**Vertical take-off survey and cargo drone: product brief**

**Who needs it, and why**
- Pipeline, coast and mapping crews work where there is no runway. They need a battery-electric, fixed-wing drone that takes off and lands vertically and cruises on its wing.

**Performance**
- Payload 10 kg; take-off mass 30 kg at most, so 20 kg ready to fly without payload
- Two hours of cruise, covering at least 150 km
- Hover thrust at least 1.4 times the loaded weight
- Gusts and pull-ups to 3 g, fully loaded
- Touchdown at up to 1.5 m/s on firm, level ground
- 44 V nominal supply

**Payload interface**
- Room for 150 x 250 mm, 130 mm high
- Payloads have four M6 threads on an 80 mm square, around a 50 mm clear view downward
- 12 V and data at the payload

**Size and handling**
- Assembled: within 4.5 m span and 2.7 m length, turning blades included
- Packed: no piece longer than 1.7 m
- Two people assemble it in 15 minutes with one hand key
- Anyone can cut all power from outside without reaching through a rotor's disc

**Environment**
- −10 to +40 °C, standing in full sun

**Volume and cost**
- 100 aircraft a year
- Build cost at most €15,000 each, batteries and avionics included
- Tooling must pay back within the first year's 100 aircraft
- Processes and suppliers are open

**Design reasoning**

## What hover and cruise each ask

At 30 kg the weight is 294 N. The mass estimate below comes to 33 kg with full payload, so I size the feeds and structure for 324 N.

Four 29 inch propellers sweep 4 × π × 0.368² = 1.70 m². Ideal hover power is 324^1.5 / √(2 × 1.225 × 1.70) = 2.9 kW. At 56% overall efficiency that is 5.1 kW, or about 115 A at 44 V. Cruise needs only about 18 N of thrust, an estimated 16 A.

| Layout | At 33 kg | Result |
|---|---|---|
| Multirotor | 36 Ah / 115 A = 19 minutes | fails the two hours |
| Tilting rotors | rotors sized for 324 N give 18 N in cruise; each tilt joint carries its rotor's full lift | poorly loaded propellers, more mechanism |
| Separate lift and cruise drives | four stopped rotors add drag | chosen: each propeller suits its job, and no drive tilts |

## Placing four rotors around a wing

The wing spans 4.0 m with about 1.0 m² of area. At 24 m/s and 30 kg its lift coefficient is 294 / (353 × 1.0) = 0.83.

A boom under each side carries one rotor ahead of the wing and one behind, 1,197 mm apart. That leaves about 460 mm between the discs for a 273 mm chord. The rear disc clears the trailing edge by about 40 mm.

Each rotor leans 6° outward. In hover, 81 N × sin 6° × 0.6 m gives 5 N m of yaw per rotor. With the chosen directions of rotation this adds to the propeller's own reaction of about 2.7 N m.

The tail is an inverted V with a fixed fin above. Its tips are the rear feet, which saves two legs.

## Skins that cost little and grow in the sun

| Skin | For | Against |
|---|---|---|
| Carbon laminate | stiff, needs few ribs | 32 hand lay-ups per aircraft, 3,200 a year |
| Injection moulding | quick | large steel tools for only 100 sets |
| Formed ABS sheet | simple tools, short cycle | soft, so it needs ribs and stringers |

The cost target decides for ABS, and the mass target pays for it.

ABS grows about 0.08 mm per metre and kelvin, while carbon tube hardly grows. From the centreline to the panel joint, 0.67 m × 0.08 × 35 K = 1.9 mm. Each wing skin box is therefore fixed at its inner end and slides on its tube. The centre skins stop 2 mm short and are loose on the boom ribs. Wing ribs and stringers are ABS too, so they move with the skins.

## Carrying 3 g through joints that come apart

At 3 g and 33 kg each half wing lifts 486 N.

- **Centre spar**, carbon tube 32 x 25.6: 400 N m / 1,899 mm³ = 211 MPa, ignoring relief from the booms' weight.
- **Panel joiner**, 7075 tube 25.4 x 1.5: 155 N m / 636 mm³ = 244 MPa, about half of yield.
- **Outer spar**, carbon tube 20 x 17: 89 N m / 375 mm³ = 237 MPa where it leaves the joiner. I still need the makers' strength figures for both carbon tubes.
- **Boom**, 6061 tube 38.1 x 1.2: a quarter of the full 520 N, 130 N, at 584 mm is 76 N m, or 78 MPa at the rivet-nut hole. The slot for the power plug, between the bolts, is the weakest section: about 70 N m gives 86 MPa there. Notch peaks, fatigue and a single rotor at full torque, which lifts more than 130 N, aren't in these sums and must be added.

The boom bolts clamp through aluminium posts with 32 mm flanges, tightened to 2 kN. The seats stay shut to about 19 N m of twist. The rear wing bolts clamp metal on metal, because nylon would creep and lose the preload. The boom bolts still draw 4 to 6 mm of nylon saddle against their posts, so how well they keep their 2 kN in the sun has to be tested.

## Landing on splayed legs

A 1.5 m/s touchdown carries ½ × 33 × 1.5² = 37 J. Each front leg has a tapered 7075 core that bends as a spring. Hard nylon skids let the feet slide outward; rubber would grip and lock the legs. The tail's feet still have rubber pads, so they hardly spring; they carry about a fifth of the weight. The core is weaker than its mount and comes out with one screw.

## Drives and control surfaces

| Axis | Needed | Available |
|---|---|---|
| Lift rotor, hover | about 2.7 N m | 3 N m rated, 6 peak |
| Pusher, cruise | 600 W at 5,000 rpm = 1.1 N m | 2.5 N m rated |
| Aileron | 0.5 × 353 Pa × 0.037 m² × 0.05 m = 0.33 N m | 1 N m rated, 2 peak |
| Ruddervator | about 0.15 N m | 1 N m rated, 2 peak |

The propeller drives are direct, with two ball bearings per motor. Servo arm and horn have equal levers, so torque passes one to one. A phenolic plate on four pads keeps each lift motor's heat out of its nylon seat.

## Power and leads

Two bought 22 V, 36 Ah packs in series give 44 V and 1.6 kWh. Total current is limited to 240 A, against 360 A from the packs and 300 A peak (150 A continuous) through their plugs. Shared evenly, that is 120 A a boom. One boom alone can reach 145 A at full torque, through 8 AWG leads and plugs rated 120 A, 220 A peak.

Boom leads run through the centre wing and down into the tube. Plugs at the field joints float 0.4 mm, so pins and spigots do the locating. Motors, propellers, controllers, servos, latches, carbon tubes and avionics units are bought. The power distribution board is made to our own layout in FR4.

## Pieces and how they are made

| Family | Material | Process | What it asks of the shape |
|---|---|---|---|
| Fuselage, wing and tail skins | ABS 0.8–1.2 mm | thermoformed, trimmed | open shells, with strips behind many seams |
| Pod shells | polycarbonate 0.9 mm | thermoformed | upper and lower halves |
| Wing ribs, webs, stringers | ABS 1.5–3 mm | laser cut | flat, slotted together |
| Fuselage frames, trays, crown ribs | birch plywood | laser cut, varnished | flat; upper frames have tabs |
| 63 fittings and fairings | PA12 | powder printed | no tools; blunt edges |
| Posts, bushes, leg cores, firewall | aluminium | turned | round |
| Booms, joiners | aluminium tube | bent | constant section |

## Building and servicing it

1. Bond the lower frames, leg mount and floors into the belly. Add the sill plate, upper frames and boards, then the deck.
2. Close the rear shells round their frames. Fit the pusher.
3. Build each wing skeleton on its tube and close the skins round it.
4. Bond pods and saddle to each boom, then fit the motors.
5. Join the fuselage sections and fit the centre wing. Bond the front bolt guides with it in place, then add the booms and outer panels.

In the field, eight M6 bolts share one 5 mm key, and four draw latches close by hand. The payload drops out on a tray with four bolts.

## Check against the brief

| Target | Verdict |
|---|---|
| 10 kg payload within 30 kg | **missed**: estimated 23 kg empty and 33 kg loaded, before glue and paint; 7 kg payload at 30 kg. At least 3 kg must come out, but all the ABS skins weigh only about 3.5 kg (3.3 m² at 1 mm), and carbon round the fuselage would screen the control receiver. So carbon wing skins, lighter fittings and lighter battery cells have to be weighed and costed together; if they fall short, will the buyer take less payload or a heavier aircraft? |
| Two hours, 150 km | two hours **missed** once a reserve is kept, distance to be tested: after two minutes of hover, 32 Ah / 16 A = 2.0 h and 173 km, with no reserve. Empty packs would drop the aircraft in its landing hover, so they must grow by a landing reserve, still to be worked out, which adds to the mass |
| Thrust 1.4 times weight | to be tested: estimated 520 N, 1.6 times at 33 kg |
| 3 g | to be tested: the panel joiner holds by calculation, at half of yield; the carbon tubes' strength and the booms' notches and fatigue have to be settled first; bonds, skins and the boom bolts' preload unproven |
| 1.5 m/s touchdown | to be tested: front core estimated to yield near 2 m/s, tail legs on their rubber pads not worked out |
| 44 V | met: 2 × 22 V in series |
| Payload room | met for size: 166 x 278 x 145 mm, but with 188 mm ahead of the bolt square's middle and 90 mm behind it. A 250 mm payload with its threads at mid-length needs 125 mm behind and won't fit, so the buyer has to say where the threads lie |
| Payload mounting, view, power and data | mounting, view and data met: M6 on an 80 mm square, 50 mm port, data leads to the payload socket. 12 V is open: its leads are drawn, but the power board's converter isn't in the model yet |
| 4.5 x 2.7 m | met: 4.0 x 2.43 m with a front blade pointing ahead |
| Packed 1.7 m | met: 1.53 m, outer panel with joiner |
| One key | met: all eight field bolts and the four tray bolts have 5 mm sockets |
| 15 minutes, two people | to be tested |
| Power cut | met: switch under the nose, reached through the gap of about 535 mm between the front discs |
| −10 to +40 °C | to be tested: the centre wing skins have 2 mm of room for 1.9 mm of growth; the fuselage skins grow about 1.8 mm each way along their plywood sill, through at most 0.5 mm of elastic glue, so that bond must be worked out and probably thickened; battery capacity in the cold is unproven |
| €15,000 and tooling payback | not costed: parts, labour and forming tools have to be added up before release; printed nylon and flat-cut parts need no moulds |

Trade-offs I accept, except the loss of a rotor, which stays open:
- The legs spring only while the skids slide, so soft ground may lock them.
- Losing one lift rotor ends controlled hover, and 33 kg falls. The autopilot must confine hover, and the change to and from wing flight, to an area closed to people and stop the other rotors at once; the area's size has to be worked out from height, speed and wind.
- The motors and openings are not sealed, so this is a dry-weather aircraft.
- The centre of gravity is estimated about 20 mm ahead of the rotors' midpoint, so the front pair works slightly harder.

The model that follows still has the ABS skins and 36 Ah packs, and no hover limits are set. I won't release it until the landing reserve, the 12 V converter and the hover limits are in; the excess mass also needs its cure or the buyer's answer first.

design.py (build123d, millimetres) builds the pieces and their assembly, and ends with product, the parts list, where each made piece names the folder of its shop programs. Its other words: bodies: what moves as one, the first standing still; joins: how the copies of a body hold; joints: a tree, each at 0 in the pose drawn; loops: pins that close a linkage; cables: drawn only; order: each copy with the way it comes from, and how far; show: about six seconds of the product at work; carries: the load of its use; yearly: how many are made in a year; spec: the ratings, loads, sizes and flows of such a product; drives: what moves each axis; tools: tool points with their payload; balances: it walks, flies, swims or balances. Part 1 of 5:

FILE: design.py
"""Electric VTOL fixed-wing drone: four lift rotors on two booms, a tail pusher, ailerons and ruddervators."""

import math
from bisect import bisect
from functools import cache
from types import SimpleNamespace as Sizes

from build123d import *

# x runs toward the left wing tip, y from the nose aft, z up from the floor.

HULL_WALL, COWL_WALL = 1.2, 0.9  # the nose hatch and the pods' shells are cowls, and carry no load
SKIN, PANEL_SKIN = 0.8, 1  # of centre wing, tail and control surfaces; of the outer panels, whose bays are wider
GLUE, SOFT_GLUE = 0.12, 0.5  # bond lines, rigid and elastic
SLIDE = 0.3  # play of a pin or tube that slides in a sintered bore
RIM = 0.09  # half the bond line between two skins
SEAM = 0.3  # half the gap between sections that come apart
PLY, FRAME, THICK_PLY = 3, 4, 6
RIB, ROOT_RIB = 2, 3  # the wing's ribs and webs are of the skins' ABS, and grow with them in the sun
LAP, LAP_WALL = 12, 1  # a strip behind each seam laps this far onto both skins
STRIP_WEB = Sizes(thick=1.6, heights=(3, 10, 12, 10, 3))  # makes a longeron of each strip in the tail cone
CHINE_STRIP = (76, 1319)  # first and last station

# Fuselage: station, half width, top, bottom, fullness above and below the chine
FUSELAGE_ROWS = [(0, 0, 346, 346, 2.1, 2.1), (15, 20, 368, 322, 2.1, 2.1), (60, 42, 399, 294, 2.15, 2.2), (150, 73, 441, 264, 2.2, 2.3),
                 (300, 109, 476, 240, 2.3, 2.5), (450, 128, 489, 231, 2.4, 2.6), (600, 131, 490, 231, 2.5, 2.6), (800, 121, 478, 239, 2.7, 2.6),
                 (1000, 104, 459, 248, 2.85, 2.6), (1200, 86, 438, 254, 2.9, 2.6), (1400, 70, 418, 258, 2.85, 2.6), (1650, 54, 394, 262, 2.6, 2.45),
                 (1900, 43, 371, 267, 2.3, 2.25), (2160, 36, 345, 273, 2, 2)]
CHINE_Z, TAIL_Z = 346, 309
NOSE_END, HATCH_END, SPLIT_Y, TAIL_END = 26, 495, 1345, 2160
SILL_TOP, SILL_UNDER = CHINE_Z + FRAME / 2, CHINE_Z - FRAME / 2
FRAME_WEB = 16
FRAME_TAB, BEAM_TAB = Sizes(wide=7, inset=11), Sizes(wide=20, x=80)  # stand in slots of the sill plate
BATTERY_FRAME_Y, HATCH_FORMER_Y, WING_FRAME_Y, BAY_FRAME_Y, DECK_FRAME_Y = 238, 454, 573, 934, 1093
REAR_FRAME_YS = (1640, 1790)
BATTERY_FLOOR, PAYLOAD_FLOOR = 283, 274
PAYLOAD_Y, PAYLOAD_PITCH, CAMERA_PORT_D = 800, 80, 50  # four M6 screws from below hold the payload, round a port in the belly
BAY = Sizes(y=755, wide=174, long=332, corner=30, bolts=(88, 306), washer=1.6)  # the belly's opening and the tray's bolts
BAY_WINDOW = Sizes(y=751, wide=166, long=278, corner=10)  # with 145 under the wing it takes 6.7 litres
TRAY_WINDOWS = [(0, 660, 64, 84), (0, 736, 64, 48), (0, 869, 56, 38), (64, 690, 22, 120), (64, 826, 22, 120)]  # x, y, width, length
BOLT_WELL = Sizes(bore=12.6, wall=1.2, floor=251, key=8)  # an undone tray bolt sinks to its floor, and its tip stays in the tray
TRAY_POST = Sizes(d=10, x=28, top=282, point=6)  # two lead the tray onto its bolts and its plug
PAYLOAD_BUSH, CAMERA_GLASS = Sizes(d=10, length=7.8, flange=15.875, thick=2), Sizes(d=55, thick=2, z=242)
RING, RING_PIN_ZS, RING_PLUG_ZS = 5, (406, 275), (312, 378)
REAR_HATCH = [(68, 1123), (57, 1305)]  # half width at each end
REAR_HATCH_SCREWS = [(1136, 53), (1288, 55)]  # station, degrees up from the chine
REAR_HATCH_SOLE = Sizes(y=1200, z=410, slope=5.5)  # the flat under the outer edges of the hatch's frame
HATCH_LATCH_AT, HATCH_SLOT = (73, 478, 456), (4.2, 20)
MAGNET_Y, MAGNET_D, MAGNET_H = 52, 20, 5
PITOT_Z, PITOT_LENGTH, PITOT_D, PITOT_BUSH_Y, PITOT_BUSH_D = 292, 108, 4, 66, 20
PITOT = Sizes(bore=1.6, static=24, hole=0.6, barb=2.5, branch=90, angle=40, branch_long=14)  # static holes, and the branch for their hose
INLET_Y, INLET_D = 1600, 14  # cooling air for the pusher motor

# Legs
LEG_TOP, LEG_FOOT = (88, 533, 246), (261, 497, 9)
LEG_ROOT, LEG_TIP = (24, 48), (15, 30)  # thickness and chord
LEG_CORE = Sizes(d=15.875, inside=58, straight=20, outside=282, tip=8.5, screw=48, pin=268, chamfer=0.8)  # 5/8 inch bar, a leaf of even stress down to the foot
LEG_MOUNT = Sizes(wall=5, mouth=8.5, web=11, top=300, window=(64, 30, 265), stay=10, stay_x=64)  # stronger than the cores, which bend first and can be changed
LEG_HOLLOW = Sizes(wall=1.3, web=9, deep=255)  # ahead of the core and behind it
FOOT_H, SKID = 3, Sizes(d=16, deep=3, chamfer=0.6, seat=3.5, pilot=11.5)  # a nylon skid in a pocket of each sole, on one screw

# Aerofoils: station, leading edge, trailing edge, the chord that sets the height, rise
FOIL_EDGE = 0.3  # half the trailing edge inside the skins
WING_Z, INCIDENCE, DIHEDRAL, PANEL_X = 491, 4, 1, 672
WING_FOIL = dict(thick=0.14, camber=0.04)
CENTRE_ROWS = [(20, 552, 1130, 320, 0), (60, 574, 1102, 319, 0), (104, 601, 1074, 317, 0), (160, 634, 1048, 312, 0), (230, 665, 1029, 304, 0),
               (320, 690, 1016, 294, 0), (450, 708, 1005, 283, 0), (PANEL_X, 720, 993, 273, 0)]
WING_ROWS = [(0, 720, 993, 273, 0), (1168, 758, 916, 158, 0)]
TIP_ROWS = [WING_ROWS[-1], (1205, 763, 915, 152, 0.5), (1240, 777, 919, 139, 2), (1283, 817, 931, 108, 6), (1313, 882, 944, 58, 10), (1328, 942, 953, 10, 13)]
CROWN = (574, 1095)  # the fuselage's crown between these stations belongs to the centre wing
STAB_Z, ANHEDRAL = 298, 35
TAIL_FOIL = dict(thick=0.12, camber=0)
STAB_ROWS = [(103, 1896, 2098, 202, 0), (497, 2005, 2129, 124, 0)]
TAIL_FOOT_ROWS = [STAB_ROWS[-1], (509, 2009, 2130, 112, 0), (518, 2015, 2130, 50, 0)]
TAIL_ROOT_ROWS = [(20, 1775, 2104, 202, 0), (45, 1828, 2102, 202, 0), (60, 1857, 2101, 202, 0), (78, 1880, 2099, 202, 0), STAB_ROWS[0]]
TAIL_PAD = Sizes(x=417, y=2055, long=50, wide=8, thick=2)
FIN_ROWS = [(332, 1730, 2094, 340, 0), (378, 1836, 2102, 178, 0), (400, 1879, 2106, 148, 0), (459, 1961, 2117, 105, 0), (505, 2020, 2127, 72, 0), (530, 2062, 2133, 44, 0)]

# Wing structure
SPAR_Y, SPAR_Z, SPAR_D, SPAR_BORE = 820, 11, 32, 25.6
JOINER = Sizes(d=25.4, wall=1.5, inside=200, outside=270, kink=0.75, radius=200, pin=14, chamfer=0.8)  # drawn tube
OUTER_SPAR = Sizes(d=20, bore=17, start=150, end=965)
# The skins grow 2 mm a metre more than the spars on a hot day. So each box of skins, ribs and stringers is fast at its inner end only, and slides on its spar.
SLIP = 2  # the centre skins end this far short of the panels, loose on the boom ribs
CROWN_RIB_X, ROOT_RIB_X, CENTRE_RIB_XS, CENTRE_WEB_X, WEB_LAP = 26, 130, (190, 340, 476, 612), 118, 32
CROWN_RIB_HOLE = Sizes(at=(890, 17), d=14)  # passes an aileron lead and its socket
CROWN_RIB_KEEL = Sizes(deep=24, flat=12, reach=100)  # from the spar's axis: the rib deepens toward the spar, where it is bent most
CENTRE_BOX_END = CENTRE_RIB_XS[-1] + 6
WING_RIB_XS = (130, 262, 392, 560, 750, 950)
CENTRE_WIRE_Y, WING_WIRE_Y = 865, 852
STRINGER = Sizes(thick=1.5, deep=7, slot=2.5)  # its slots set the ribs' stations
# Stringers: station, upper (1) or lower (-1) skin, first and last x
CENTRE_STRINGER_YS = (762, 800, 842, 890)
CENTRE_STRINGERS = [(y, side, ROOT_RIB_X - 8, CENTRE_BOX_END) for side in (1, -1) for y in CENTRE_STRINGER_YS]
WING_STRINGERS = [(788, 1, 3.5, 756), (830, 1, 26, 756), (872, 1, 62, 398), (788, -1, 3.5, 756), (830, -1, 26, 756)]
WING_PIN_AT, WING_PLUG_AT = (762, 7), (880, 6)
NOSE_BOLT_X, NOSE_BOLT_Z, NOSE_BOLT_LENGTH, NOSE_RIB_GAP = 42, 466, 100, 1
BOLT_GUIDE = Sizes(d=12.7, wall=3)
WING_SLOT = Sizes(long=13.7, hole=7, chamfer=0.8)  # the right post's seat is a slot along the span, and the posts' bores are ISO 273 coarse
ROOT_PLUG_X, ROOT_PLUG_Y, ROOT_PLUG_Z = 44, 915, -22
STAB_JOINER = Sizes(d=12.7, wall=3, y=1950, start=9, screw=22, knee=212, bend=17, radius=200, outer=305)
TAIL_BLOCK, TAIL_SPIGOT = 11, Sizes(d=17, start=28)
STAB_RIB_X, STAB_OUTER_RIB_X, STAB_PLUG_Y, STAB_PIN_Y = 185, 340, 2004, 2052
TONGUE, STAB_LAP, NOSE_STRIP_WALL = 5, 9, 0.7

# Thumb bolts: x, y and the height of the seat above the chord
WING_BOLT, BOOM_X = (70, 936, 17), 640
BOOM_BOLTS = [(BOOM_X, 793, 22), (BOOM_X, 906, 18)]
BOLT = Sizes(d=6, length=55, head=16, high=16, hole=6.6, key=5)  # run in by hand, then keyed to 2.5 N m, which gives 2 kN
CUP_D, SLEEVE_D, BUSH_CHAMFER = 28, 12, 0.5
HARDPOINT = Sizes(d=10, length=14, flange=15.875, thick=2)
RIVET_NUT = Sizes(hole=9, body=8.9, head=13, thick=1.5, length=15.5, thread=6.5, neck=7.2)  # blind rivet nut M6
BEAM_SEAT, SADDLE_SEATS, BOOM_TOPS = -28, (-13, -9), (-17.1, -14.8)
# A rear wing bolt clamps an aluminium post onto its hardpoint, with no nylon between them
WING_SPIGOT = HARDPOINT.thick - HARDPOINT.length - BEAM_SEAT
WING_POST = Sizes(d=SLEEVE_D, length=WING_BOLT[2] + WING_SPIGOT, flange=HARDPOINT.flange, thick=HARDPOINT.thick, boss=18)
# A boom's saddle is drawn against the flanges of two aluminium posts, which stay shut up to 19 N m of roll
FRONT_POST, REAR_POST = (Sizes(d=11, length=seat - foot, flange=31.75, thick=3) for (_, _, seat), foot in zip(BOOM_BOLTS, SADDLE_SEATS))
BOOM_RIB = Sizes(web=4, end=3, wall=1.5, reach=12, flanges=(755, 930), tail=975)
BOOM_PLUG_AT = (BOOM_X, 857, -7)
LATCH = Sizes(long=54, wide=32, deep=8, rim=1, shoulder=5, recess=27, y=860, screws=((-8.5, -48), (8.5, -48)), keeper_screws=((-8, 16), (8, 16)), toes=((-8, 7), (8, 7)), stud=6, stud_deep=4.5)
STUD_HOLE = 6.6  # ISO 273 medium; a keeper's waxed studs are bedded in epoxy, so that all four bear the latch's pull
INSERT = Sizes(d=4, long=6)  # heat-set, M3
ROD_ANTENNA_Y, ROD_ANTENNA_H, GNSS_Y, GNSS_D, GNSS_H = 604, 197, 803, 44, 14
SMA_D = 6.35  # SMA, 1/4-36

# Control surfaces: the hinge line's ends, and the throw each way
AILERON_LINE, AILERON_THROW = ((424, 907), (1161, 875)), 20
RUDDERVATOR_LINE, RUDDERVATOR_THROW = ((121, 2039), (490, 2096)), 25
HINGE_GAP, FLAP_GAP, FLAP_SETBACK = 0.6, 1.8, 8
STRIP_WIDE, STRIP_THICK, WEB_AHEAD, FLAP_SPAR_AFT = 16, 0.3, 10, 10.5  # aramid hinge strip
HORN_THICK, HORN_EYE = 2.28, (11, -28)
HORN_BLOCK = Sizes(long=26, last=40, tenon=(16, 32), high=3.2)
SERVO = Sizes(thick=15, long=36, high=30, nose=10, lug=3.5, lug_down=8, x=4.5, ahead=54, spline=6)
SERVO_BAY = Sizes(x=17.5, y=8, long=47, wide=56, ledge=1.5, screws=((33, -15), (-0.5, 31)))
BALL_WIDE, LINK_LENGTH, ROD_LENGTH = 5.5, 16, 35

# Booms; a pod's rows are distance from its tip, half width, and height above and depth below its chine
BOOM = Sizes(d=38.1, wall=1.2, start=(385, 393), climb=2, bend=9, radius=3500, front=171, rear=131)
POD_PIN = Sizes(run=22, angle=150, deep=8.1, floor=1.2)  # sets the cant: distance from the tube's end, degrees from its top, and its blind hole
CANT, MOTOR_TILT, SPIGOT, SLEEVE, CORE_WALL, MOTOR_WELL = 6, 4.5, 45, 42, 2.4, 92
FRONT_POD = Sizes(length=292, droop=1, collar=1.6, motor=(178, 3), rows=[(0, 0, 0, 0), (10, 14, 7, 9), (38, 31, 13, 20), (78, 47, 18, 29), (118, 53, 19, 32), (168, 47, 17, 31), (223, 32, 12, 25), (258, 20, 8, 18), (284, 10, 5, 11)])
REAR_POD = Sizes(length=317, droop=3, collar=2.2, motor=(171, 0), rows=[(0, 0, 0, 0), (12, 12, 7, 8), (50, 28, 15, 19), (100, 45, 20, 27), (147, 53, 22, 29), (197, 47, 19, 29), (248, 32, 14, 23), (283, 20, 9, 17), (309, 10, 5, 11)])
POD_NECK = Sizes(long=185, end=25)  # the tube runs on into the pod's back as a cone
POD_LAP, POD_LAP_EDGE, POD_INLET = 9, 0.8, Sizes(run=44, wide=36, long=18)  # the core's band behind the shells' seam, and its edges; air for the motor, underneath
SADDLE_ROWS = [(686, 1), (696, 6), (722, 12), (755, 16), (793, 18), (850, 18), (906, 18), (935, 15), (965, 9), (985, 1)]  # station, half width
SADDLE_SOLE, SADDLE_NOSE = -25, 703  # its flanks and its nose end on a ledge, not a feather edge
SADDLE_HEEL = Sizes(first=906, last=960, z=-17)  # between these stations the ledge rises as the saddle narrows
SADDLE_FLARE = (684, 10, 36)  # the hollow of its nose: station, height, radius
SADDLE_WINDOWS = [(730, 772, 20), (813, 836, 27), (927, 956, 15)]  # first and last station, width
ESC = Sizes(long=62, wide=30, high=16, pitch=40, at=(90, -6), tilt=4)
PLATE_D, PLATE_THICK, PLATE_GAP = 62, 3, 1  # a phenolic plate on four pads keeps a motor's heat from the nylon seat
MOTOR_SLEEVE = Sizes(d=7, length=7.5, flange=9.525, thick=1.5, bore=4.3)  # carries a motor screw's clamp through the nylon seat
MOTOR_SEAT = MOTOR_SLEEVE.length - MOTOR_SLEEVE.thick

# Motors and propellers; a blade's rows are radius, leading edge, chord, pitch angle, thickness
LIFT_MOTOR = Sizes(d=86, base=60, bell=(10, 41), seat=48, boss=32, stud=(10, 10), bolts=40, prop_bolts=23, vents=(44, 4, 12))
PUSHER_MOTOR = Sizes(d=68, base=64, bell=(8, 52), seat=59, boss=26, stud=(8, 41), bolts=30, prop_bolts=0, vents=(41, 4, 10))
MOTOR_BASE, MOTOR_SHAFT, MOTOR_BEARING = 6, 12, (24, 6)  # bearings 6901
LIFT_PROP = Sizes(hub=38, high=12, bore=10, rows=[(10, 12, 24, 4, 0.42), (40, 13, 27, 12, 0.3), (75, 18, 48, 19, 0.15), (115, 24, 68, 18, 0.1), (170, 24, 64, 13, 0.08), (240, 20, 54, 9, 0.075), (310, 14, 40, 7, 0.07), (352, 8, 28, 6, 0.07), (368, -1, 15, 6, 0.07)])
PUSHER_PROP = Sizes(hub=32, high=16, bore=8, rows=[(8, 10, 20, 12, 0.5), (35, 11, 23, 34, 0.3), (70, 17, 37, 34, 0.15), (115, 19, 43, 25, 0.11), (170, 15, 36, 17, 0.09), (225, 9, 24, 13, 0.08), (254, 2, 12, 11, 0.08)])
LIFT_ANGLES, PUSHER_ANGLE = (30, 55, 21, 28), 4
CLAMP_D, CLAMP_THICK = 34, 1.9
FIREWALL = Sizes(d=62, flange=69, lip=3, long=26, bore=54, floor=5, centre=20, screws=17, vents=PUSHER_MOTOR.vents[0], vent=PUSHER_MOTOR.vents[2])

# Electrics
PACK = Sizes(wide=78, long=200, high=115, y=345, gap=2)  # a foam sheet lies in the gap between the packs
PACKS_HALF = PACK.wide + PACK.gap / 2
STRAP_YS, STRAP_WIDE, STRAP_THICK = (292, 398), 25, 1.5
MAIN_PLUG_Y, MAIN_EARS = 468, Sizes(pitch=44, wide=9, high=5)
# Connectors: width and thickness of the body, length of each half, and of the nose that enters the socket
MAIN_PLUG, POWER_PLUG, PHASE_PLUG = Sizes(wide=32, thick=17, long=28, nose=16), Sizes(wide=30, thick=15, long=20, nose=12), Sizes(wide=32, thick=13, long=20, nose=12)
ROOT_PLUG, PAYLOAD_PLUG, SIGNAL_PLUG = Sizes(wide=28, thick=12, long=14, nose=7), Sizes(wide=26, thick=12, long=14, nose=7), Sizes(wide=10, thick=10, long=11, nose=6)
PLUG_FLANGE = Sizes(rim=1.5, thick=2, key=2, key_long=6, boss=3.5)  # each blind-mate half stops on its flange, which takes the mating force, and a key behind it clocks it
FLOAT = 0.4  # of a blind-mate plug's nose and contacts, each way
CONTACTOR = Sizes(wide=44, long=64, high=20, lugs=54, lug=4, y=534)
PUSHER_ESC_Y, PUSHER_ESC_PROUD = 1030, 5
HEXAGON_STANDOFF_M = 3  # thread, major diameter
HEXAGON_STANDOFF_L = 8  # length
HEXAGON_STANDOFF_AF = 5.5  # width across flats
HEXAGON_STANDOFF_DEPTH = 4.0  # thread depth from each end
BOARD = Sizes(wide=120, long=124, thick=2.0, y=1018, stand=HEXAGON_STANDOFF_L, holes=(110, 114))
BOARD_PADS = {"battery": (0, -44), "left": (40, -44), "right": (-40, -44), "pusher": (40, -8), "regulator": (40, -26)}  # each a pair of wire holes
BOARD_PAD_PITCH, BOARD_WIRE_HOLES = 18, {**dict.fromkeys(BOARD_PADS, 4.8), "battery": 5.8, "regulator": 1.5}
BOARD_PLUGS = {"payload": (-36, 54), "autopilot": (0, 54), "radio": (36, 54)}
TAPE = 2
AUTOPILOT, AUTOPILOT_AT = (44, 94, 31), (0, 1185)
RADIO, RADIO_AT = (30, 58, 16), (50, 1165)
GNSS_RECEIVER, GNSS_RECEIVER_AT = (30, 46, 13), (-50, 1165)
RC_RECEIVER, RC_RECEIVER_AT = (20, 36, 11), (-44, 1255)
REGULATOR, REGULATOR_AT = (28, 44, 14), (44, 1250)
PAYLOAD_PLUG_Y = 905
ARMING_Y, ARMING_D = 165, 12  # under the nose, where a hand reaches it from ahead of the rotors
AIRSPEED, AIRSPEED_AT = (20, 26, 10), (0, 190)
COMPASS, COMPASS_AT, COMPASS_Z = (22, 26, 8), (0, 1310), 396


# ---------------------------------------------------------------- curves and surfaces

def curve(rows, warp=float):
    """The values of rows at any station, on a natural cubic spline."""
    knots = [warp(row[0]) for row in rows]
    steps = [b - a for a, b in zip(knots, knots[1:])]
    columns, bends = list(zip(*rows))[1:], []
    for values in columns:
        upper, right = [0], [0]
        for i in range(1, len(steps)):
            pivot = 2 * (steps[i - 1] + steps[i]) - steps[i - 1] * upper[-1]
            turn = (values[i + 1] - values[i]) / steps[i] - (values[i] - values[i - 1]) / steps[i - 1]
            upper.append(steps[i] / pivot)
            right.append((6 * turn - steps[i - 1] * right[-1]) / pivot)
        bend = [0] * len(knots)
        for i in range(len(steps) - 1, 0, -1):
            bend[i] = right[i] - upper[i] * bend[i + 1]
        bends.append(bend)

    def at(station):
        i = min(max(bisect(knots, warp(station)) - 1, 0), len(steps) - 1)
        b = (warp(station) - knots[i]) / steps[i]
        a = 1 - b
        return [a * v[i] + b * v[i + 1] + ((a**3 - a) * m[i] + (b**3 - b) * m[i + 1]) * steps[i] ** 2 / 6 for v, m in zip(columns, bends)]
    return at


def spaced(first, last, count, power=1):
    """Stations from first to last, evenly spaced in their root of that power."""
    return [(first ** (1 / power) + (last ** (1 / power) - first ** (1 / power)) * k / count) ** power for k in range(count + 1)]


def solve(rising, low, high):
    """Where a rising function passes zero."""
    for _ in range(24):
        middle = (low + high) / 2
        low, high = (low, middle) if rising(middle) > 0 else (middle, high)
    return middle


def normal(surface, u, t):
    return (surface(u + 0.01, t) - surface(u - 0.01, t)).cross(surface(u, t + 1e-4) - surface(u, t - 1e-4)).normalized()


def lifted(surface, u, t, out, axis):
    """The point that lies out beyond the surface, in the same section."""
    if not out:
        return surface(u, t)
    way = normal(surface, u, t)
    way -= axis * way.dot(axis)
    return surface(u, t) + way * (out / way.dot(way))


def trace(point, first, last, count):
    """A spline along point(t)."""
    ways = [(point(t + 1e-3) - point(t - 1e-3)) * (500 * (last - first) / count) for t in (first, last)]
    return Edge.make_spline([point(t) for t in spaced(first, last, count)], ways, parameters=list(range(count + 1)), scale=False)


def closed(*edges):
    """The edges in their order, with straight lines over the gaps between them."""
    loop = []
    for edge, after in zip(edges, edges[1:] + edges[:1]):
        loop.append(edge)
        if (edge @ 1 - after @ 0).length > 1e-5:
            loop.append(Edge.make_line(edge @ 1, after @ 0))
    return Wire(loop)


def at_height(point, z):
    return Vector(point.X, point.Y, z)


def facing(point, up, ahead):
    """A place with its z along up and its y toward ahead."""
    return Location(Plane(point, x_dir=Vector(ahead).cross(Vector(up)), z_dir=up))


def spot(place, x=0, y=0, z=0):
    return (place * Pos(x, y, z)).position


def way(place, x=0, y=0, z=0):
    return spot(place, x, y, z) - place.position


def other(place):
    """The same place on the right side, for a mirrored piece or one that is symmetric about its own YZ plane."""
    origin, x, z = place.position, way(place, x=1), way(place, z=1)
    return Location(Plane((-origin.X, origin.Y, origin.Z), x_dir=(x.X, -x.Y, -x.Z), z_dir=(-z.X, z.Y, z.Z)))


def pair(*places):
    """Each place on the left, then each on the right."""
    return [*places, *map(other, places)]


def block(x0, x1, y0, y1, z0, z1):
    return Solid.make_box(x1 - x0, y1 - y0, z1 - z0, Plane((x0, y0, z0)))


def rod(place, d, z0, z1):
    return place * Solid.make_cylinder(d / 2, z1 - z0, Plane((0, 0, z0)))


def prism(place, wide, long, radius, z0, z1):
    with BuildPart() as part:
        with BuildSketch(Plane.XY.offset(z0)):
            RectangleRounded(wide, long, radius)
        extrude(amount=z1 - z0)
    return place * part.part.solid()


def plug_body(place, plug, grow, z0, z1):
    """A connector's outline, grown all round; its width lies along y."""
    with BuildPart() as part:
        with BuildSketch(Plane.XY.offset(z0)):
            if plug.wide > plug.thick:
                SlotOverall(plug.wide + 2 * grow, plug.thick + 2 * grow, rotation=90)
            else:
                Circle(plug.thick / 2 + grow)
        extrude(amount=z1 - z0)
    return place * part.part.solid()


def lead_in(place, d, z, outward, size=0.8):
    """The chamfer at a bore's mouth, which lies at z and opens toward outward (1 or -1)."""
    return place * Solid.make_cone(d / 2 - 0.1, d / 2 + size + 0.1, size + 0.2, Plane((0, 0, z - outward * (size + 0.1)), z_dir=(0, 0, outward)))


X_AXIS, Y_AXIS, Z_AXIS = Vector(1, 0, 0), Vector(0, 1, 0), Vector(0, 0, 1)
ALONG_X, ALONG_Y = Rot(0, 90, 0), Rot(-90, 0, 0)  # turn z onto x, and onto y
FLIP = Rot(180, 0, 0)
SPANWISE = Rot(0, 0, -90)  # turns a web, drawn in its YZ plane, along the span
LOW, HIGH = (Align.CENTER, Align.CENTER, Align.MIN), (Align.CENTER, Align.CENTER, Align.MAX)
FUSELAGE = curve(FUSELAGE_ROWS, math.sqrt)


def chine(y):
    return CHINE_Z + (TAIL_Z - CHINE_Z) * max(y - SPLIT_Y, 0) / (TAIL_END - SPLIT_Y)


def hull_surface(y, turn):
    half, top, bottom, full_top, full_bottom = FUSELAGE(y)
    across, up, middle = math.cos(turn), math.sin(turn), chine(y)
    full, high = (full_top, top - middle) if up > 0 else (full_bottom, middle - bottom)
    reach = (abs(across) ** full + abs(up) ** full) ** (-1 / full)
    return Vector(half * across * reach, y, middle + high * up * reach)


def hull(y, turn, depth=0):
    """A point depth under the fuselage's outside; turn runs from the left chine over the top."""
    return lifted(hull_surface, y, turn, -depth, Y_AXIS)


def on_hull(y, degrees, ahead=(0, 1, 0)):
    return facing(hull(y, math.radians(degrees)), normal(hull_surface, y, math.radians(degrees)), ahead)


def hull_half_width(y, z, depth=0):
    return hull(y, solve(lambda turn: hull(y, turn, depth).Z - z, -math.pi / 2, math.pi / 2), depth).X


def hull_top(x, y, depth=0):
    return hull(y, solve(lambda turn: abs(x) - hull(y, turn, depth).X, 0, math.pi / 2), depth).Z


def hull_stations(y0, y1):
    return spaced(y0, y1, max(4, round((math.sqrt(y1) - math.sqrt(y0)) * 1.1)), 2)


@cache
def hull_solid(y0, y1, depth=0):
    rings = [Edge.make_spline([hull(y, k * math.pi / 20, depth) for k in range(40)], periodic=True, parameters=list(range(41))) for y in hull_stations(y0, y1)]
    return Solid.make_loft([Wire([ring]) for ring in rings])


def hull_room(y0, y1):
    """What a fitting that is bonded inside the fuselage may fill."""
    return hull_solid(y0, y1, HULL_WALL + GLUE)


def hull_arch(y, depth, side, first=0, last=math.pi):
    return trace(lambda turn: hull(y, side * turn, depth) + Z_AXIS * (side * RIM * math.cos(turn) ** 40), first, last, 20)


def hull_shell(y0, y1, side, outer=0, inner=HULL_WALL):
    """The skin above (side 1) or below (-1) the chine."""
    return Solid.make_loft([closed(hull_arch(y, outer, side), hull_arch(y, inner, side, math.pi, 0)) for y in hull_stations(y0, y1)])


def aerofoil(rows, thick, camber, warp=float):
    """The surface inside a wing's skins: t runs from the trailing edge below (-1) round the nose to the trailing edge above (1)."""
    plan = curve(rows, warp)

    def surface(x, t):
        lead, trail, height, rise = plan(x)
        s = t * t
        half = 5 * thick * (0.2969 * t + math.copysign(1, t) * s * (-0.126 - 0.3516 * s + 0.2843 * s**2 - 0.1036 * s**3))  # NACA four-digit thickness
        return Vector(x, lead + (trail - lead) * s, rise + height * (half + 4.88 * camber * s * (1 - s) * (1 - 0.38 * s)) + FOIL_EDGE * t * s)
    return surface


def foil(surface, x, t, out=0):
    return lifted(surface, x, t, out, X_AXIS)


def foil_t(surface, x, y):
    return solve(lambda t: surface(x, t).Y - y, 0, 1)


def foil_z(surface, x, y, side, out=0):
    return foil(surface, x, side * solve(lambda t: foil(surface, x, side * t, out).Y - y, 0, 1), out).Z


def foil_section(surface, x, out=0):
    """The whole outline, with a round trailing edge; deeper inside the skins it ends where it gets too thin."""
    end = 1 if out else math.sqrt(1 - 1.8 * FOIL_EDGE / (surface(x, 1).Y - surface(x, 0).Y))
    if out <= -0.2:
        end = solve(lambda t: 1.5 - foil(surface, x, t, out).Z + foil(surface, x, -t, out).Z, 0.55, 1)
    outline = trace(lambda t: foil(surface, x, t, out), -end, end, 32)
    if out < 0:
        return closed(outline)
    return Wire([outline, Edge.make_three_point_arc(outline @ 1, (outline @ 0 + outline @ 1) / 2 + Y_AXIS * max(0.65 * out, FOIL_EDGE), outline @ 0)])


@cache
def foil_solid(surface, stations, out=0):
    return Solid.make_loft([foil_section(surface, x, out) for x in stations])


def foil_shell(surface, stations, side, wall=SKIN):
    """The upper (side 1) or lower (-1) skin; it closes round the trailing edge."""
    sections = []
    for x in stations:
        outer = trace(lambda t: foil(surface, x, side * t, wall) + Z_AXIS * (side * RIM * (1 - t) ** 8), 0, 1, 16)
        inner = trace(lambda t: foil(surface, x, side * t) + Z_AXIS * side * (RIM * (1 - t) ** 8 + (RIM - FOIL_EDGE) * t**20), 1, 0, 16)
        sections.append(closed(outer, Edge.make_line(outer @ 1, inner @ 0 + Y_AXIS * (0.5 * wall)), inner))
    return Solid.make_loft(sections)


def nose_strip(surface, stations, reach=LAP, wall=LAP_WALL):
    """Lies inside a leading edge, reach deep along the chord; without a wall it is solid."""
    sections = []
    for x in stations:
        t = foil_t(surface, x, surface(x, 0).Y + reach)
        faces = [trace(lambda t: foil(surface, x, t, -GLUE), -t, t, 12)] + [trace(lambda t: foil(surface, x, t, -GLUE - wall), t, -t, 12) for _ in range(bool(wall))]
        sections.append(closed(*faces))
    return Solid.make_loft(sections)


CENTRE = aerofoil(CENTRE_ROWS, **WING_FOIL)
CENTRE_STATIONS = tuple(spaced(CENTRE_ROWS[0][0], PANEL_X - SEAM - SLIP, 18))
TIP_REACH = TIP_ROWS[-1][0] + 4
TIP = aerofoil(TIP_ROWS, warp=lambda x: -math.sqrt(TIP_REACH - x), **WING_FOIL)
TAIL_FOOT, TAIL_ROOT, FIN = (aerofoil(rows, **TAIL_FOIL) for rows in (TAIL_FOOT_ROWS, TAIL_ROOT_ROWS, FIN_ROWS))


def panel(rows, section, skin, line, throw):
    """A straight-tapered panel with its control surface: flap lies in the chord plane under the hinge line, hinge on it."""
    surface, ((x0, y0), (x1, y1)) = aerofoil(rows, **section), line
    length, sink = math.hypot(x1 - x0, y1 - y0), GLUE + STRIP_THICK / 2 + 0.03
    z0, z1 = foil_z(surface, x0, y0, 1) - sink, foil_z(surface, x1, y1, 1) - sink
    flap = Pos(x0, y0, 0) * Rot(0, 0, math.degrees(math.atan2(y1 - y0, x1 - x0)))
    hinge = flap * Pos(0, 0, z0) * Rot(0, math.degrees(math.atan2(z0 - z1, length)), 0)
    middle = spot(hinge, SERVO_BAY.x, SERVO_BAY.y + SERVO.nose - SERVO.ahead)
    drop = middle.Z - (foil_z(surface, middle.X, middle.Y, 1) + foil_z(surface, middle.X, middle.Y, -1)) / 2
    return Sizes(surface=surface, skin=skin, root=rows[0][0] + SEAM, tip=rows[1][0], length=length, throw=throw, flap=flap, hinge=hinge, rise=z0, drop=drop, bay=hinge * Pos(0, -SERVO.ahead, -drop))


WING = panel(WING_ROWS, WING_FOIL, PANEL_SKIN, AILERON_LINE, AILERON_THROW)
STAB = panel(STAB_ROWS, TAIL_FOIL, SKIN, RUDDERVATOR_LINE, RUDDERVATOR_THROW)


def flap_z(p, x, y, side, out=0):
    """The height of a panel's skin over a point of its flap's plane."""
    point = spot(p.flap, x, y)
    return foil_z(p.surface, point.X, point.Y, side, out)


# ---------------------------------------------------------------- where things stand (the left one of each pair)

HERE = Location()
CENTRE_WING = Pos(0, 0, WING_Z) * Rot(-INCIDENCE, 0, 0)
OUTER = Pos(PANEL_X + SEAM, 0, 0) * Rot(0, -DIHEDRAL, 0)  # the outer panel on the centre wing
WING.place = CENTRE_WING * OUTER
STAB.place = Pos(0, 0, STAB_Z) * Rot(0, ANHEDRAL, 0)
FIN_PLACE = Rot(0, -90, 0)
JOINER_AT = Pos(PANEL_X, SPAR_Y, SPAR_Z)
OUTER_SPAR_AT = OUTER.inverse() * JOINER_AT * Rot(0, -JOINER.kink, 0) * ALONG_X
STAB_JOINER_AT = Pos(0, STAB_JOINER.y, 0) * ALONG_X
STAB_KNEE = STAB_JOINER_AT * Pos(0, 0, STAB_JOINER.knee) * Rot(-STAB_JOINER.bend, 0, 0)  # from here the joiner runs down the stabilizer to its foot
WING_PIN, WING_PLUG = (Pos(PANEL_X, *at) * ALONG_X for at in (WING_PIN_AT, WING_PLUG_AT))
STAB_PIN, STAB_PLUG = Pos(STAB_ROWS[0][0], STAB_PIN_Y, 0) * ALONG_X, Pos(STAB_ROWS[0][0] - PLUG_FLANGE.thick, STAB_PLUG_Y, 0) * ALONG_X
BOOM_PLUG = Pos(*BOOM_PLUG_AT) * FLIP
ROOT_PLUGS = [Pos(x, ROOT_PLUG_Y, ROOT_PLUG_Z) for x in (ROOT_PLUG_X, -ROOT_PLUG_X, 0)]
RING_PINS, RING_PLUGS = ([Pos(0, SPLIT_Y, z) * ALONG_Y for z in heights] for heights in (RING_PIN_ZS, RING_PLUG_ZS))
ROOT_PLUG_SIZES, RING_PLUG_SIZES = (POWER_PLUG, POWER_PLUG, ROOT_PLUG), (PHASE_PLUG, SIGNAL_PLUG)
ROOT_SHELF_Y = ROOT_PLUG_Y - POWER_PLUG.wide / 2 - 4
MAIN_JOINTS = [Pos(side * PACK.wide / 2, MAIN_PLUG_Y, SILL_TOP + MAIN_EARS.high) * Rot(0, 0, 90) for side in (1, -1)]
MAIN_EAR_SEATS = [at * Pos(0, side * MAIN_EARS.pitch / 2, -MAIN_EARS.high) for at in MAIN_JOINTS for side in (1, -1)]
PAYLOAD_JOINT = Pos(0, PAYLOAD_PLUG_Y, PAYLOAD_FLOOR - PLUG_FLANGE.thick - SEAM) * FLIP * Rot(0, 0, 90)  # mates as the tray is drawn up
NOSE_RIB_Y, GUIDE_START = WING_FRAME_Y + THICK_PLY / 2 + NOSE_RIB_GAP, HATCH_END - THICK_PLY / 2
NOSE_BOLT = Pos(NOSE_BOLT_X, NOSE_RIB_Y, NOSE_BOLT_Z) * ALONG_Y
LATCH_T = foil_t(CENTRE, PANEL_X, LATCH.y)
WING_LATCH = facing(foil(CENTRE, PANEL_X, LATCH_T, SKIN), normal(CENTRE, PANEL_X, LATCH_T), (-1, 0, 0))
HULL_LATCH = on_hull(SPLIT_Y, 0, (0, -1, 0))
ROD_ANTENNA, GNSS_ANTENNA = Pos(hull(ROD_ANTENNA_Y, math.pi / 2) + Z_AXIS * 0.6), on_hull(GNSS_Y, 90) * Pos(0, 0, 0.6)
REAR_HATCH_SEATS = pair(*[on_hull(y, degrees) * Pos(0, 0, -0.1) for y, degrees in REAR_HATCH_SCREWS])
PITOT_BUSH, ARMING_AT = on_hull(PITOT_BUSH_Y, -90), on_hull(ARMING_Y, -90) * Pos(0, 0, 0.03)
INLET = on_hull(INLET_Y, -62)
LEG_AXIS = Vector(LEG_TOP) - Vector(LEG_FOOT)
LEG = facing(Vector(LEG_TOP), LEG_AXIS.normalized(), (0, 1, 0))
LEG_SCREW = Pos(0, 0, LEG_CORE.screw) * Rot(90, 0, 0)  # its head faces the battery bay
LEG_SOCKET_D = LEG_CORE.d + 2 * LEG_MOUNT.wall
LEG_PIN = Pos(0, 0, -LEG_CORE.pin) * ALONG_Y
JOINER_PIN = Pos(0, 0, JOINER.pin) * Rot(90, 0, 0)  # on the outer spar's axis; it points ahead
STAB_SCREW = Pos(STAB_JOINER.screw, STAB_JOINER.y, 0) * FLIP
STAB_SCREW_SEAT = STAB_JOINER.d / 2 + 3
BOOM_START = Pos(BOOM_X, *BOOM.start) * Rot(BOOM.climb, 0, 0)


def along_boom(run):
    """The boom tube's axis, run from its front end, in the tube's own coordinates."""
    arc = BOOM.radius * math.radians(BOOM.bend)
    turned = math.degrees(min(max(run - BOOM.front, 0), arc) / BOOM.radius)
    return Pos(0, min(run, BOOM.front), -BOOM.radius) * Rot(-turned, 0, 0) * Pos(0, max(run - BOOM.front - arc, 0), BOOM.radius)


BOOM_LENGTH = BOOM.front + BOOM.radius * math.radians(BOOM.bend) + BOOM.rear
FRONT_POD.place = BOOM_START * Rot(0, CANT, 0)
REAR_POD.place = BOOM_START * along_boom(BOOM_LENGTH) * Rot(0, CANT, 0) * Rot(0, 0, 180)
for pod_sizes in (FRONT_POD, REAR_POD):  # a motor's z points down, toward its propeller
    pod_sizes.seat = Pos(0, -pod_sizes.motor[0], pod_sizes.motor[1]) * Rot(-MOTOR_TILT, 0, 0) * Rot(0, 180, 0)
    pod_sizes.shell = Pos(0, -pod_sizes.collar, 0) * Rot(pod_sizes.droop, 0, 0)
ESC_IN_POD = Pos(0, -ESC.at[0], ESC.at[1]) * Rot(ESC.tilt, 0, 0)
PUSHER_ESC = on_hull(PUSHER_ESC_Y, -90) * FLIP * Pos(0, 0, ESC.high - PUSHER_ESC_PROUD) * Rot(0, 0, 180)  # its fins stand in the air under the keel
FIREWALL_AT = Pos(0, TAIL_END + 0.2, TAIL_Z) * ALONG_Y
FIREWALL_SCREWS = [Pos(0, 0, -FIREWALL.screws) * Rot(0, 0, 45 + 90 * k) * ALONG_X for k in range(4)]
FIREWALL_SCREW_SEAT = FIREWALL.d / 2 + 3.2
RIVET_NUTS = [Pos(x, y, top) for (x, y, _), top in zip(BOOM_BOLTS, BOOM_TOPS)]
POD_PINS = [along_boom(run) * Rot(0, POD_PIN.angle, 0) * Pos(0, 0, BOOM.d / 2) for run in (POD_PIN.run, BOOM_LENGTH - POD_PIN.run)]
BOOM_IN_WING = CENTRE_WING.inverse() * BOOM_START
PAYLOAD_POINTS = [Pos(0, PAYLOAD_Y) * at for at in GridLocations(PAYLOAD_PITCH, PAYLOAD_PITCH, 2, 2).local_locations]
TRAY_BOLTS = [Pos(0, BAY.y) * at for at in GridLocations(*BAY.bolts, 2, 2).local_locations]
TRAY_POSTS = [Pos(side * TRAY_POST.x, BAY.y + side * BAY.bolts[1] / 2) for side in (1, -1)]
TRAY_UNDER, FLOOR_TOP = PAYLOAD_FLOOR - THICK_PLY, PAYLOAD_FLOOR + THICK_PLY
CONTACTOR_AT = Pos(0, CONTACTOR.y, SILL_UNDER) * FLIP * Rot(0, 0, 90)  # hangs across the fuselage, under the sill plate
CONTACTOR_LUGS = [Pos(0, CONTACTOR.y + side * CONTACTOR.lugs / 2) for side in (1, -1)]
BOARD_AT = Pos(0, BOARD.y, SILL_TOP + BOARD.stand)
BOARD_HOLES = [(i * BOARD.holes[0] / 2, j * BOARD.holes[1] / 2) for i in (1, -1) for j in (1, -1)]


# ---------------------------------------------------------------- front fuselage

def keeper_holes(latch):
    """Where the keeper's studs stand; the first two are hollow and take its screws."""
    return [latch * Pos(x, y) for x, y in LATCH.keeper_screws + LATCH.toes]


def insert_seat(at):
    return rod(at, INSERT.d, -INSERT.long - 1, 0.5)


def keeper_seats(latch):
    """What a fitting loses to a latch's keeper: seats for its studs, and holes for its screws' inserts."""
    studs = keeper_holes(latch)
    return [*[rod(at, STUD_HOLE, -LATCH.stud_deep, 3) for at in studs], *[insert_seat(at * Pos(0, 0, -LATCH.stud_deep)) for at in studs[:2]]]


def latch_opening(latch, play=0.6):
    return prism(latch * Pos(0, -LATCH.long / 2 + 4), LATCH.wide + 2 * play, LATCH.long + 10 + 2 * play, 3 + play, -LATCH.deep, 8)


def latch_pan_body(latch, grow, top):
    return prism(latch * Pos(0, -(LATCH.long + 1 + LATCH.shoulder) / 2), LATCH.wide + 2 * grow, LATCH.long + 1 - LATCH.shoulder + 2 * grow, 3 + grow, -LATCH.deep, top)


def latch_seat(latch):
    """A closed pocket: the pan pulls against the shoulder between it and the seam."""
    return [latch_pan_body(latch, 0.15, 8), *[insert_seat(latch * Pos(x, y, -LATCH.deep)) for x, y in LATCH.screws]]


def rear_hatch_prism(grow):
    (front_half, front), (rear_half, rear) = REAR_HATCH
    with BuildPart() as part:
        with BuildSketch(Plane(CENTRE_WING).offset(-60)) as outline:
            Polygon((-front_half - grow, front - grow), (front_half + grow, front - grow), (rear_half + grow, rear + grow), (-rear_half - grow, rear + grow), align=None)
            fillet(outline.vertices(), max(7 + grow, 3))
        extrude(amount=130)
    return part.part


HULL_KEEPER_HOLES = pair(*keeper_holes(HULL_LATCH))
BELLY_HOLES = [(PITOT_BUSH, PITOT_BUSH_D + 0.5), (ARMING_AT, ARMING_D + 0.2),
               *[(at * FLIP, 16.5) for at in pair(LEG)], *[(at, STUD_HOLE) for at in HULL_KEEPER_HOLES if at.position.Z < CHINE_Z]]
DECK_HOLES = [(at, STUD_HOLE) for at in HULL_KEEPER_HOLES if at.position.Z > CHINE_Z]
CROWN_CUT = (CROWN[0] - 2 * SEAM, CROWN[1] + 2 * SEAM, -SEAM)
SPAR_NOTCH = (SPAR_Y - 14, SPAR_Y + 14, SPAR_Z - SPAR_D / 2 - 1)
HATCH_SLOTS = pair(Pos(HATCH_LATCH_AT[0], HATCH_LATCH_AT[1] + 3, HATCH_LATCH_AT[2]))


def drilled(holes, reach=9):
    return [rod(at, d, -reach, reach) for at, d in holes]


def bay_prism(grow, z0=200, z1=300):
    return prism(Pos(0, BAY.y), BAY.wide + 2 * grow, BAY.long + 2 * grow, BAY.corner + grow, z0, z1)


def belly_openings():
    """For the payload hatch, and for the fins of the pusher's speed controller."""
    return [bay_prism(0), prism(Pos(0, PUSHER_ESC.position.Y), ESC.wide + 4, ESC.long + 8, 4, 200, 300)]


def make_belly():
    with BuildPart() as belly:
        add(hull_shell(NOSE_END + 2 * RIM, SPLIT_Y - SEAM, -1))
        add([*drilled(BELLY_HOLES), *belly_openings()], mode=Mode.SUBTRACT)
    return belly.part


def make_deck():
    with BuildPart() as deck:
        add(hull_shell(HATCH_END + SEAM, SPLIT_Y - SEAM, 1))
        for first, last, floor in (CROWN_CUT, SPAR_NOTCH):
            add(CENTRE_WING * block(-150, 150, first, last, floor, 80), mode=Mode.SUBTRACT)
        add(rear_hatch_prism(0.5), mode=Mode.SUBTRACT)
        add(drilled(DECK_HOLES), mode=Mode.SUBTRACT)
    return deck.part


def make_nose_hatch():
    with BuildPart() as hatch:
        add(hull_shell(NOSE_END + 2 * SEAM, HATCH_END - SEAM, 1, inner=COWL_WALL))
        add([prism(at, *HATCH_SLOT, 2, 0, 30) for at in HATCH_SLOTS], mode=Mode.SUBTRACT)
    return hatch.part


STRIP_DEPTH = HULL_WALL + GLUE + LAP_WALL


def chine_arc(y, depth, side, reach=LAP):
    """The fuselage's flank from reach under the chine to reach over it (side 1), or back (-1)."""
    ends = [solve(lambda turn: hull(y, turn, depth).Z - CHINE_Z - end * reach, -1, 1) for end in (-side, side)]
    return trace(lambda turn: hull(y, turn, depth), *ends, 4)


@cache
def make_left_chine_strip():
    """Laps belly and deck, and is the lip that the nose hatch shuts over."""
    with BuildPart() as strip:
        add(Solid.make_loft([closed(chine_arc(y, HULL_WALL + GLUE, 1), chine_arc(y, STRIP_DEPTH, -1)) for y in hull_stations(*CHINE_STRIP)]))
    return strip.part


def make_right_chine_strip():
    return mirror(make_left_chine_strip(), Plane.YZ)


def strip_notch(y, thick, side):
    """The half width at which a frame clears the chine strips."""
    return min(hull_half_width(y + face * thick / 2, CHINE_Z + side * LAP, STRIP_DEPTH + GLUE) for face in (-1, 1))


def tab_x(y):
    return round(hull_half_width(y, CHINE_Z) - FRAME_TAB.inset)


def make_nose_cap():  # closes the formed shells
    with BuildPart() as cap:
        add(Solid.make_loft([Wire([Edge.make_spline([hull(y, k * math.pi / 10) for k in range(20)], periodic=True, parameters=list(range(21)))]) for y in spaced(0.2, NOSE_END, 7, 2)]))
        add(hull_solid(NOSE_END - 2, NOSE_END + 6, HULL_WALL + SEAM) & block(-50, 50, 0, 50, 0, CHINE_Z))  # tongue in the belly
        add(rod(Pos(0, 0, CHINE_Z) * ALONG_Y, 26, 13, 40), mode=Mode.SUBTRACT)
    return cap.part


def frame_line(y, thick, depth, first, last):
    """The fuselage's inside at the narrower face of a frame, in the frame's plane."""
    def point(turn):
        inner = min((hull(y + face * thick / 2, turn, depth) for face in (-1, 1)), key=lambda p: math.hypot(p.X, p.Z - chine(y)))
        return Vector(inner.X, inner.Z, 0)
    return Face(closed(trace(point, first, last, round(abs(last - first) * 6.4))) if abs(last - first) < 6 else Wire([Edge.make_spline([point(k * math.pi / 20) for k in range(40)], periodic=True)]))

def frame(y, thick, side, floor=None, holes=(), web=FRAME_WEB, foot=0, wall=HULL_WALL):
    """A frame under (side -1) or on (1) the sill plate, or a whole ring (0); floor is the window's level edge."""
    span = {1: (0, math.pi), -1: (math.pi, 2 * math.pi), 0: (0, 2 * math.pi)}[side]
    with BuildSketch() as window:
        add(frame_line(y, thick, web, *span))
        if floor:
            with Locations((0, floor + (side or -1) * 100)):
                Rectangle(400, 200, mode=Mode.SUBTRACT)
    with BuildPart() as part:
        with BuildSketch():
            add(frame_line(y, thick, wall + GLUE, *span))
            add(window.sketch, mode=Mode.SUBTRACT)
            if side:
                with Locations((0, CHINE_Z)):
                    Rectangle(400, FRAME + 2 * foot, mode=Mode.SUBTRACT)
                    with GridLocations(2 * (strip_notch(y, thick, side) - foot) + 20, 1, 2, 1):
                        Rectangle(20, 2 * (LAP + SEAM + foot), mode=Mode.SUBTRACT)
            if side > 0 and not foot:
                with Locations((tab_x(y), SILL_TOP), (-tab_x(y), SILL_TOP)):
                    Rectangle(FRAME_TAB.wide, 2 * (FRAME - SEAM))
            for x, z, d in holes:
                with Locations((x, z), (-x, z)):
                    Circle(d / 2, mode=Mode.SUBTRACT)
        extrude(amount=thick / 2, both=True)
    return part.part


def upright(y):
    return Pos(0, y, 0) * Rot(90, 0, 0)


def make_battery_frame():
    return frame(BATTERY_FRAME_Y, FRAME, -1, BATTERY_FLOOR - FRAME, web=12)


def make_lower_hatch_frame():
    return frame(HATCH_END, THICK_PLY, -1, BATTERY_FLOOR - FRAME)


def make_lower_wing_frame():
    return frame(WING_FRAME_Y, THICK_PLY, -1, PAYLOAD_FLOOR)


def make_lower_bay_frame():
    return frame(BAY_FRAME_Y, FRAME, -1, PAYLOAD_FLOOR, web=12)


def make_lower_deck_frame():
    return frame(DECK_FRAME_Y, FRAME, -1)


def make_upper_hatch_frame():
    return frame(HATCH_END, THICK_PLY, 1, HATCH_LATCH_AT[2] - 14, [(HATCH_LATCH_AT[0], HATCH_LATCH_AT[2], 8.2), (NOSE_BOLT_X, NOSE_BOLT_Z, BOLT_GUIDE.d + 0.2)])


def make_upper_wing_frame():
    return frame(WING_FRAME_Y, THICK_PLY, 1, NOSE_BOLT_Z - 18, [(NOSE_BOLT_X, NOSE_BOLT_Z, BOLT_GUIDE.d + 0.2)], web=20)


def make_upper_deck_frame():
    return frame(DECK_FRAME_Y, THICK_PLY, 1)


def make_hatch_former():
    return frame(HATCH_FORMER_Y, FRAME, 1, HATCH_LATCH_AT[2] - 12, [(HATCH_LATCH_AT[0], HATCH_LATCH_AT[2], 4.3)], web=13, foot=0.5, wall=COWL_WALL)


def plan_outline(y0, y1, z, depth):
    """The fuselage's inside at one height, seen from above."""
    left = [(hull_half_width(y, z, depth), y) for y in spaced(y0, y1, max(3, round(math.sqrt(y1) - math.sqrt(y0))), 2)]
    return Face(closed(Edge.make_spline(left), Edge.make_spline([(-x, y) for x, y in left[::-1]])))


BEAM_FACES = (BAY_FRAME_Y - 5, BAY_FRAME_Y + 2)
SILL_CABLE_HOLES = [(0, 1108), (0, 1305)]
SILL_WINDOWS = [(40, 205, 44, 54), (91, 469, 36, 32), (74, CONTACTOR.y, 68, 56), (0, 1185, 40, 26), (46, 1211, 40, 30), (0, 1259, 48, 48)]  # between the units: x, y, width, length


def make_sill_plate():
    """Longerons, cross members and avionics floor in one piece."""
    with BuildPart() as sill:
        with BuildSketch():
            add(plan_outline(NOSE_END + 8, SPLIT_Y - RING - SEAM - GLUE, SILL_TOP, STRIP_DEPTH + SOFT_GLUE))
            for y in (BATTERY_FRAME_Y, HATCH_END, WING_FRAME_Y, BAY_FRAME_Y, DECK_FRAME_Y):  # lands, which set the elastic bond line to the chine strips
                add(plan_outline(y - LAP, y + LAP, SILL_TOP, STRIP_DEPTH + GLUE))
            for first, last in ((MAGNET_Y + 24, AIRSPEED_AT[1] - 24), (WING_FRAME_Y + 10, BAY_FRAME_Y - 14)):
                add(plan_outline(first, last, SILL_TOP, FRAME_WEB + 6), mode=Mode.SUBTRACT)
            with Locations((0, PACK.y)):  # the opening's ends are the packs' stops
                RectangleRounded(2 * PACKS_HALF + 7, PACK.long + 2, 3, mode=Mode.SUBTRACT)
            with Locations((0, BOARD.y)):
                RectangleRounded(BOARD.holes[0] - 2, BOARD.holes[1] - 14, 8, mode=Mode.SUBTRACT)
                with Locations(*BOARD_HOLES):
                    Circle(1.7, mode=Mode.SUBTRACT)
            with Locations(*SILL_CABLE_HOLES):
                RectangleRounded(84, 24, 10, mode=Mode.SUBTRACT)
            with Locations((0, MAGNET_Y)):
                Circle(MAGNET_D / 2 + 0.1, mode=Mode.SUBTRACT)
            with Locations(*[(at.position.X, MAIN_PLUG_Y) for at in MAIN_JOINTS]):
                SlotOverall(MAIN_PLUG.wide + SLIDE, MAIN_PLUG.thick + SLIDE, mode=Mode.SUBTRACT)
            with Locations(*[(at.position.X, at.position.Y) for at in (*MAIN_EAR_SEATS, *CONTACTOR_LUGS)]):
                Circle(1.7, mode=Mode.SUBTRACT)
            with Locations(*[(side * tab_x(y), y) for y in (HATCH_END, WING_FRAME_Y, DECK_FRAME_Y) for side in (1, -1)]):
                Rectangle(FRAME_TAB.wide + SLIDE, THICK_PLY + SLIDE, mode=Mode.SUBTRACT)
            with Locations(*[(side * BEAM_TAB.x, sum(BEAM_FACES) / 2) for side in (1, -1)]):
                Rectangle(BEAM_TAB.wide + SLIDE, BEAM_FACES[1] - BEAM_FACES[0] + SLIDE, mode=Mode.SUBTRACT)
            with Locations((0, BOARD.y)):  # lightening
                with GridLocations(BOARD.holes[0] + 36, 1, 2, 1):
                    SlotOverall(110, 20, rotation=90, mode=Mode.SUBTRACT)
            for x, y, wide, long in SILL_WINDOWS:
                with Locations((x, y), (-x, y)):
                    RectangleRounded(wide, long, 8, mode=Mode.SUBTRACT)
            with Locations(*[(side * (hull_half_width(SPLIT_Y, CHINE_Z) - 6), SPLIT_Y - 10) for side in (1, -1)]):  # room for the keepers' seats
                Rectangle(28, 32, mode=Mode.SUBTRACT)
        extrude(amount=FRAME)
    return sill.part


def make_magnet_plate():
    with BuildPart() as plate:
        with BuildSketch():
            add(plan_outline(MAGNET_Y - 17, MAGNET_Y + 20, SILL_TOP + PLY + 0.3, COWL_WALL + GLUE))
            with Locations((0, MAGNET_Y)):
                Circle(MAGNET_D / 2 + 0.1, mode=Mode.SUBTRACT)
        extrude(amount=PLY)
    return plate.part


def make_battery_tray():
    first, last = BATTERY_FRAME_Y - 4, HATCH_END + 5
    with BuildPart() as tray:
        with BuildSketch():
            Polygon((-50, first), (50, first), (PACKS_HALF, first + 38), (PACKS_HALF, last), (-PACKS_HALF, last), (-PACKS_HALF, first + 38), align=None)
            with Locations((0, PACK.y)):
                with GridLocations(PACK.wide, 1, 2, 1):
                    RectangleRounded(44, 140, 14, mode=Mode.SUBTRACT)
        extrude(amount=FRAME)
    return tray.part


def make_payload_floor():
    """Frames the belly's opening; the payload rises through its window, and the tray is bolted against its underside."""
    first, last = WING_FRAME_Y + THICK_PLY / 2 + 0.2, BAY_FRAME_Y - FRAME / 2 - 0.2
    with BuildPart() as floor:
        with BuildSketch():
            add(plan_outline(first, last, PAYLOAD_FLOOR, HULL_WALL + GLUE))
            Polygon((-84, first - THICK_PLY), (84, first - THICK_PLY), (84, first + 9), (66, last - 9), (62, last + 6), (-62, last + 6), (-66, last - 9), (-84, first + 9), align=None)  # lies on both frames
            with Locations((0, BAY_WINDOW.y)):
                RectangleRounded(BAY_WINDOW.wide, BAY_WINDOW.long, BAY_WINDOW.corner, mode=Mode.SUBTRACT)
            for places, d in ((TRAY_BOLTS, PAYLOAD_BUSH.d + 0.2), (TRAY_POSTS, TRAY_POST.d + SLIDE)):
                with Locations(*places):
                    Circle(d / 2, mode=Mode.SUBTRACT)
        extrude(amount=THICK_PLY)
        add([Pos(0, 0, -PAYLOAD_FLOOR) * cut for cut in plug_hole(PAYLOAD_JOINT, PAYLOAD_PLUG)], mode=Mode.SUBTRACT)
    return floor.part


def make_payload_tray():
    """Comes out downward with the payload and the hatch."""
    with BuildPart() as tray:
        with BuildSketch():
            with Locations((0, BAY.y)):
                RectangleRounded(BAY.wide - 4, BAY.long - 4, BAY.corner)
            with Locations((0, PAYLOAD_Y)):
                Circle(CAMERA_PORT_D / 2, mode=Mode.SUBTRACT)
            for x, y, wide, long in TRAY_WINDOWS:
                with Locations((x, y), (-x, y)):
                    RectangleRounded(wide, long, 10, mode=Mode.SUBTRACT)
            with Locations((0, PAYLOAD_PLUG_Y)):
                SlotOverall(PAYLOAD_PLUG.wide + 2 * PLUG_FLANGE.rim + 1.5, PAYLOAD_PLUG.thick + 2 * PLUG_FLANGE.rim + 1.5, mode=Mode.SUBTRACT)
            for places, d in ((PAYLOAD_POINTS, PAYLOAD_BUSH.d + 0.2), (TRAY_BOLTS, BOLT.hole), (TRAY_POSTS, TRAY_POST.d + 0.2)):
                with Locations(*places):
                    Circle(d / 2, mode=Mode.SUBTRACT)
        extrude(amount=THICK_PLY)
    return tray.part


def make_payload_hatch():
    """Bonded under the tray, which its ribs stiffen. Closed wells keep the tray's bolts; open ones lead to the payload's screws."""
    first, last, port, mouth = BAY.y - BAY.long / 2, BAY.y + BAY.long / 2, Pos(0, PAYLOAD_Y), PAYLOAD_BUSH.flange + 0.6
    with BuildPart() as hatch:
        add([rod(port, CAMERA_GLASS.d + 3.4, 200, TRAY_UNDER), *[block(x - 0.7, x + 0.7, first + 12, last - 12, 200, TRAY_UNDER) for x in (-BAY.bolts[0] / 2, BAY.bolts[0] / 2)]])
        add([block(-BAY.bolts[0] / 2, BAY.bolts[0] / 2, y - 0.7, y + 0.7, 200, TRAY_UNDER) for y in (BAY.y - BAY.bolts[1] / 2, BAY.y + BAY.bolts[1] / 2)])
        add([rod(at, bore + 2 * BOLT_WELL.wall, 200, TRAY_UNDER) for places, bore in ((TRAY_BOLTS, BOLT_WELL.bore), (PAYLOAD_POINTS, mouth)) for at in places])
        add([*[rod(at, TRAY_POST.d, 200, TRAY_POST.top) for at in TRAY_POSTS], plug_body(PAYLOAD_JOINT, PAYLOAD_PLUG, PLUG_FLANGE.rim + 0.6, SEAM + PLUG_FLANGE.thick, 60)])
        add([at * Pos(0, 0, TRAY_POST.top) * Solid.make_cone(TRAY_POST.d / 2, 2, TRAY_POST.point) for at in TRAY_POSTS])
        add(hull_solid(first - 30, last + 30, HULL_WALL / 2), mode=Mode.INTERSECT)
        add(hull_shell(first - 20, last + 20, -1) & bay_prism(-0.5))
        add([rod(port, CAMERA_PORT_D, 200, 300), rod(port, CAMERA_GLASS.d + 0.2, CAMERA_GLASS.z, 300), *[rod(at, mouth, 200, 300) for at in PAYLOAD_POINTS]], mode=Mode.SUBTRACT)
        add([cut for at in TRAY_BOLTS for cut in (rod(at, BOLT_WELL.key, 200, 300), rod(at, BOLT_WELL.bore, BOLT_WELL.floor, 300))], mode=Mode.SUBTRACT)
        add([plug_body(PAYLOAD_JOINT, PAYLOAD_PLUG, 0.1, 0, PAYLOAD_PLUG.long + 8), plug_key(PAYLOAD_JOINT, PAYLOAD_PLUG, 0.1, 0, SEAM + PLUG_FLANGE.key_long + 0.3),
             block(-7, 7, PAYLOAD_PLUG_Y - 12, PAYLOAD_PLUG_Y, *[PAYLOAD_JOINT.position.Z - PAYLOAD_PLUG.long - z for z in (8, 0)])], mode=Mode.SUBTRACT)  # the plug, and its lead's way to the payload
    return hatch.part
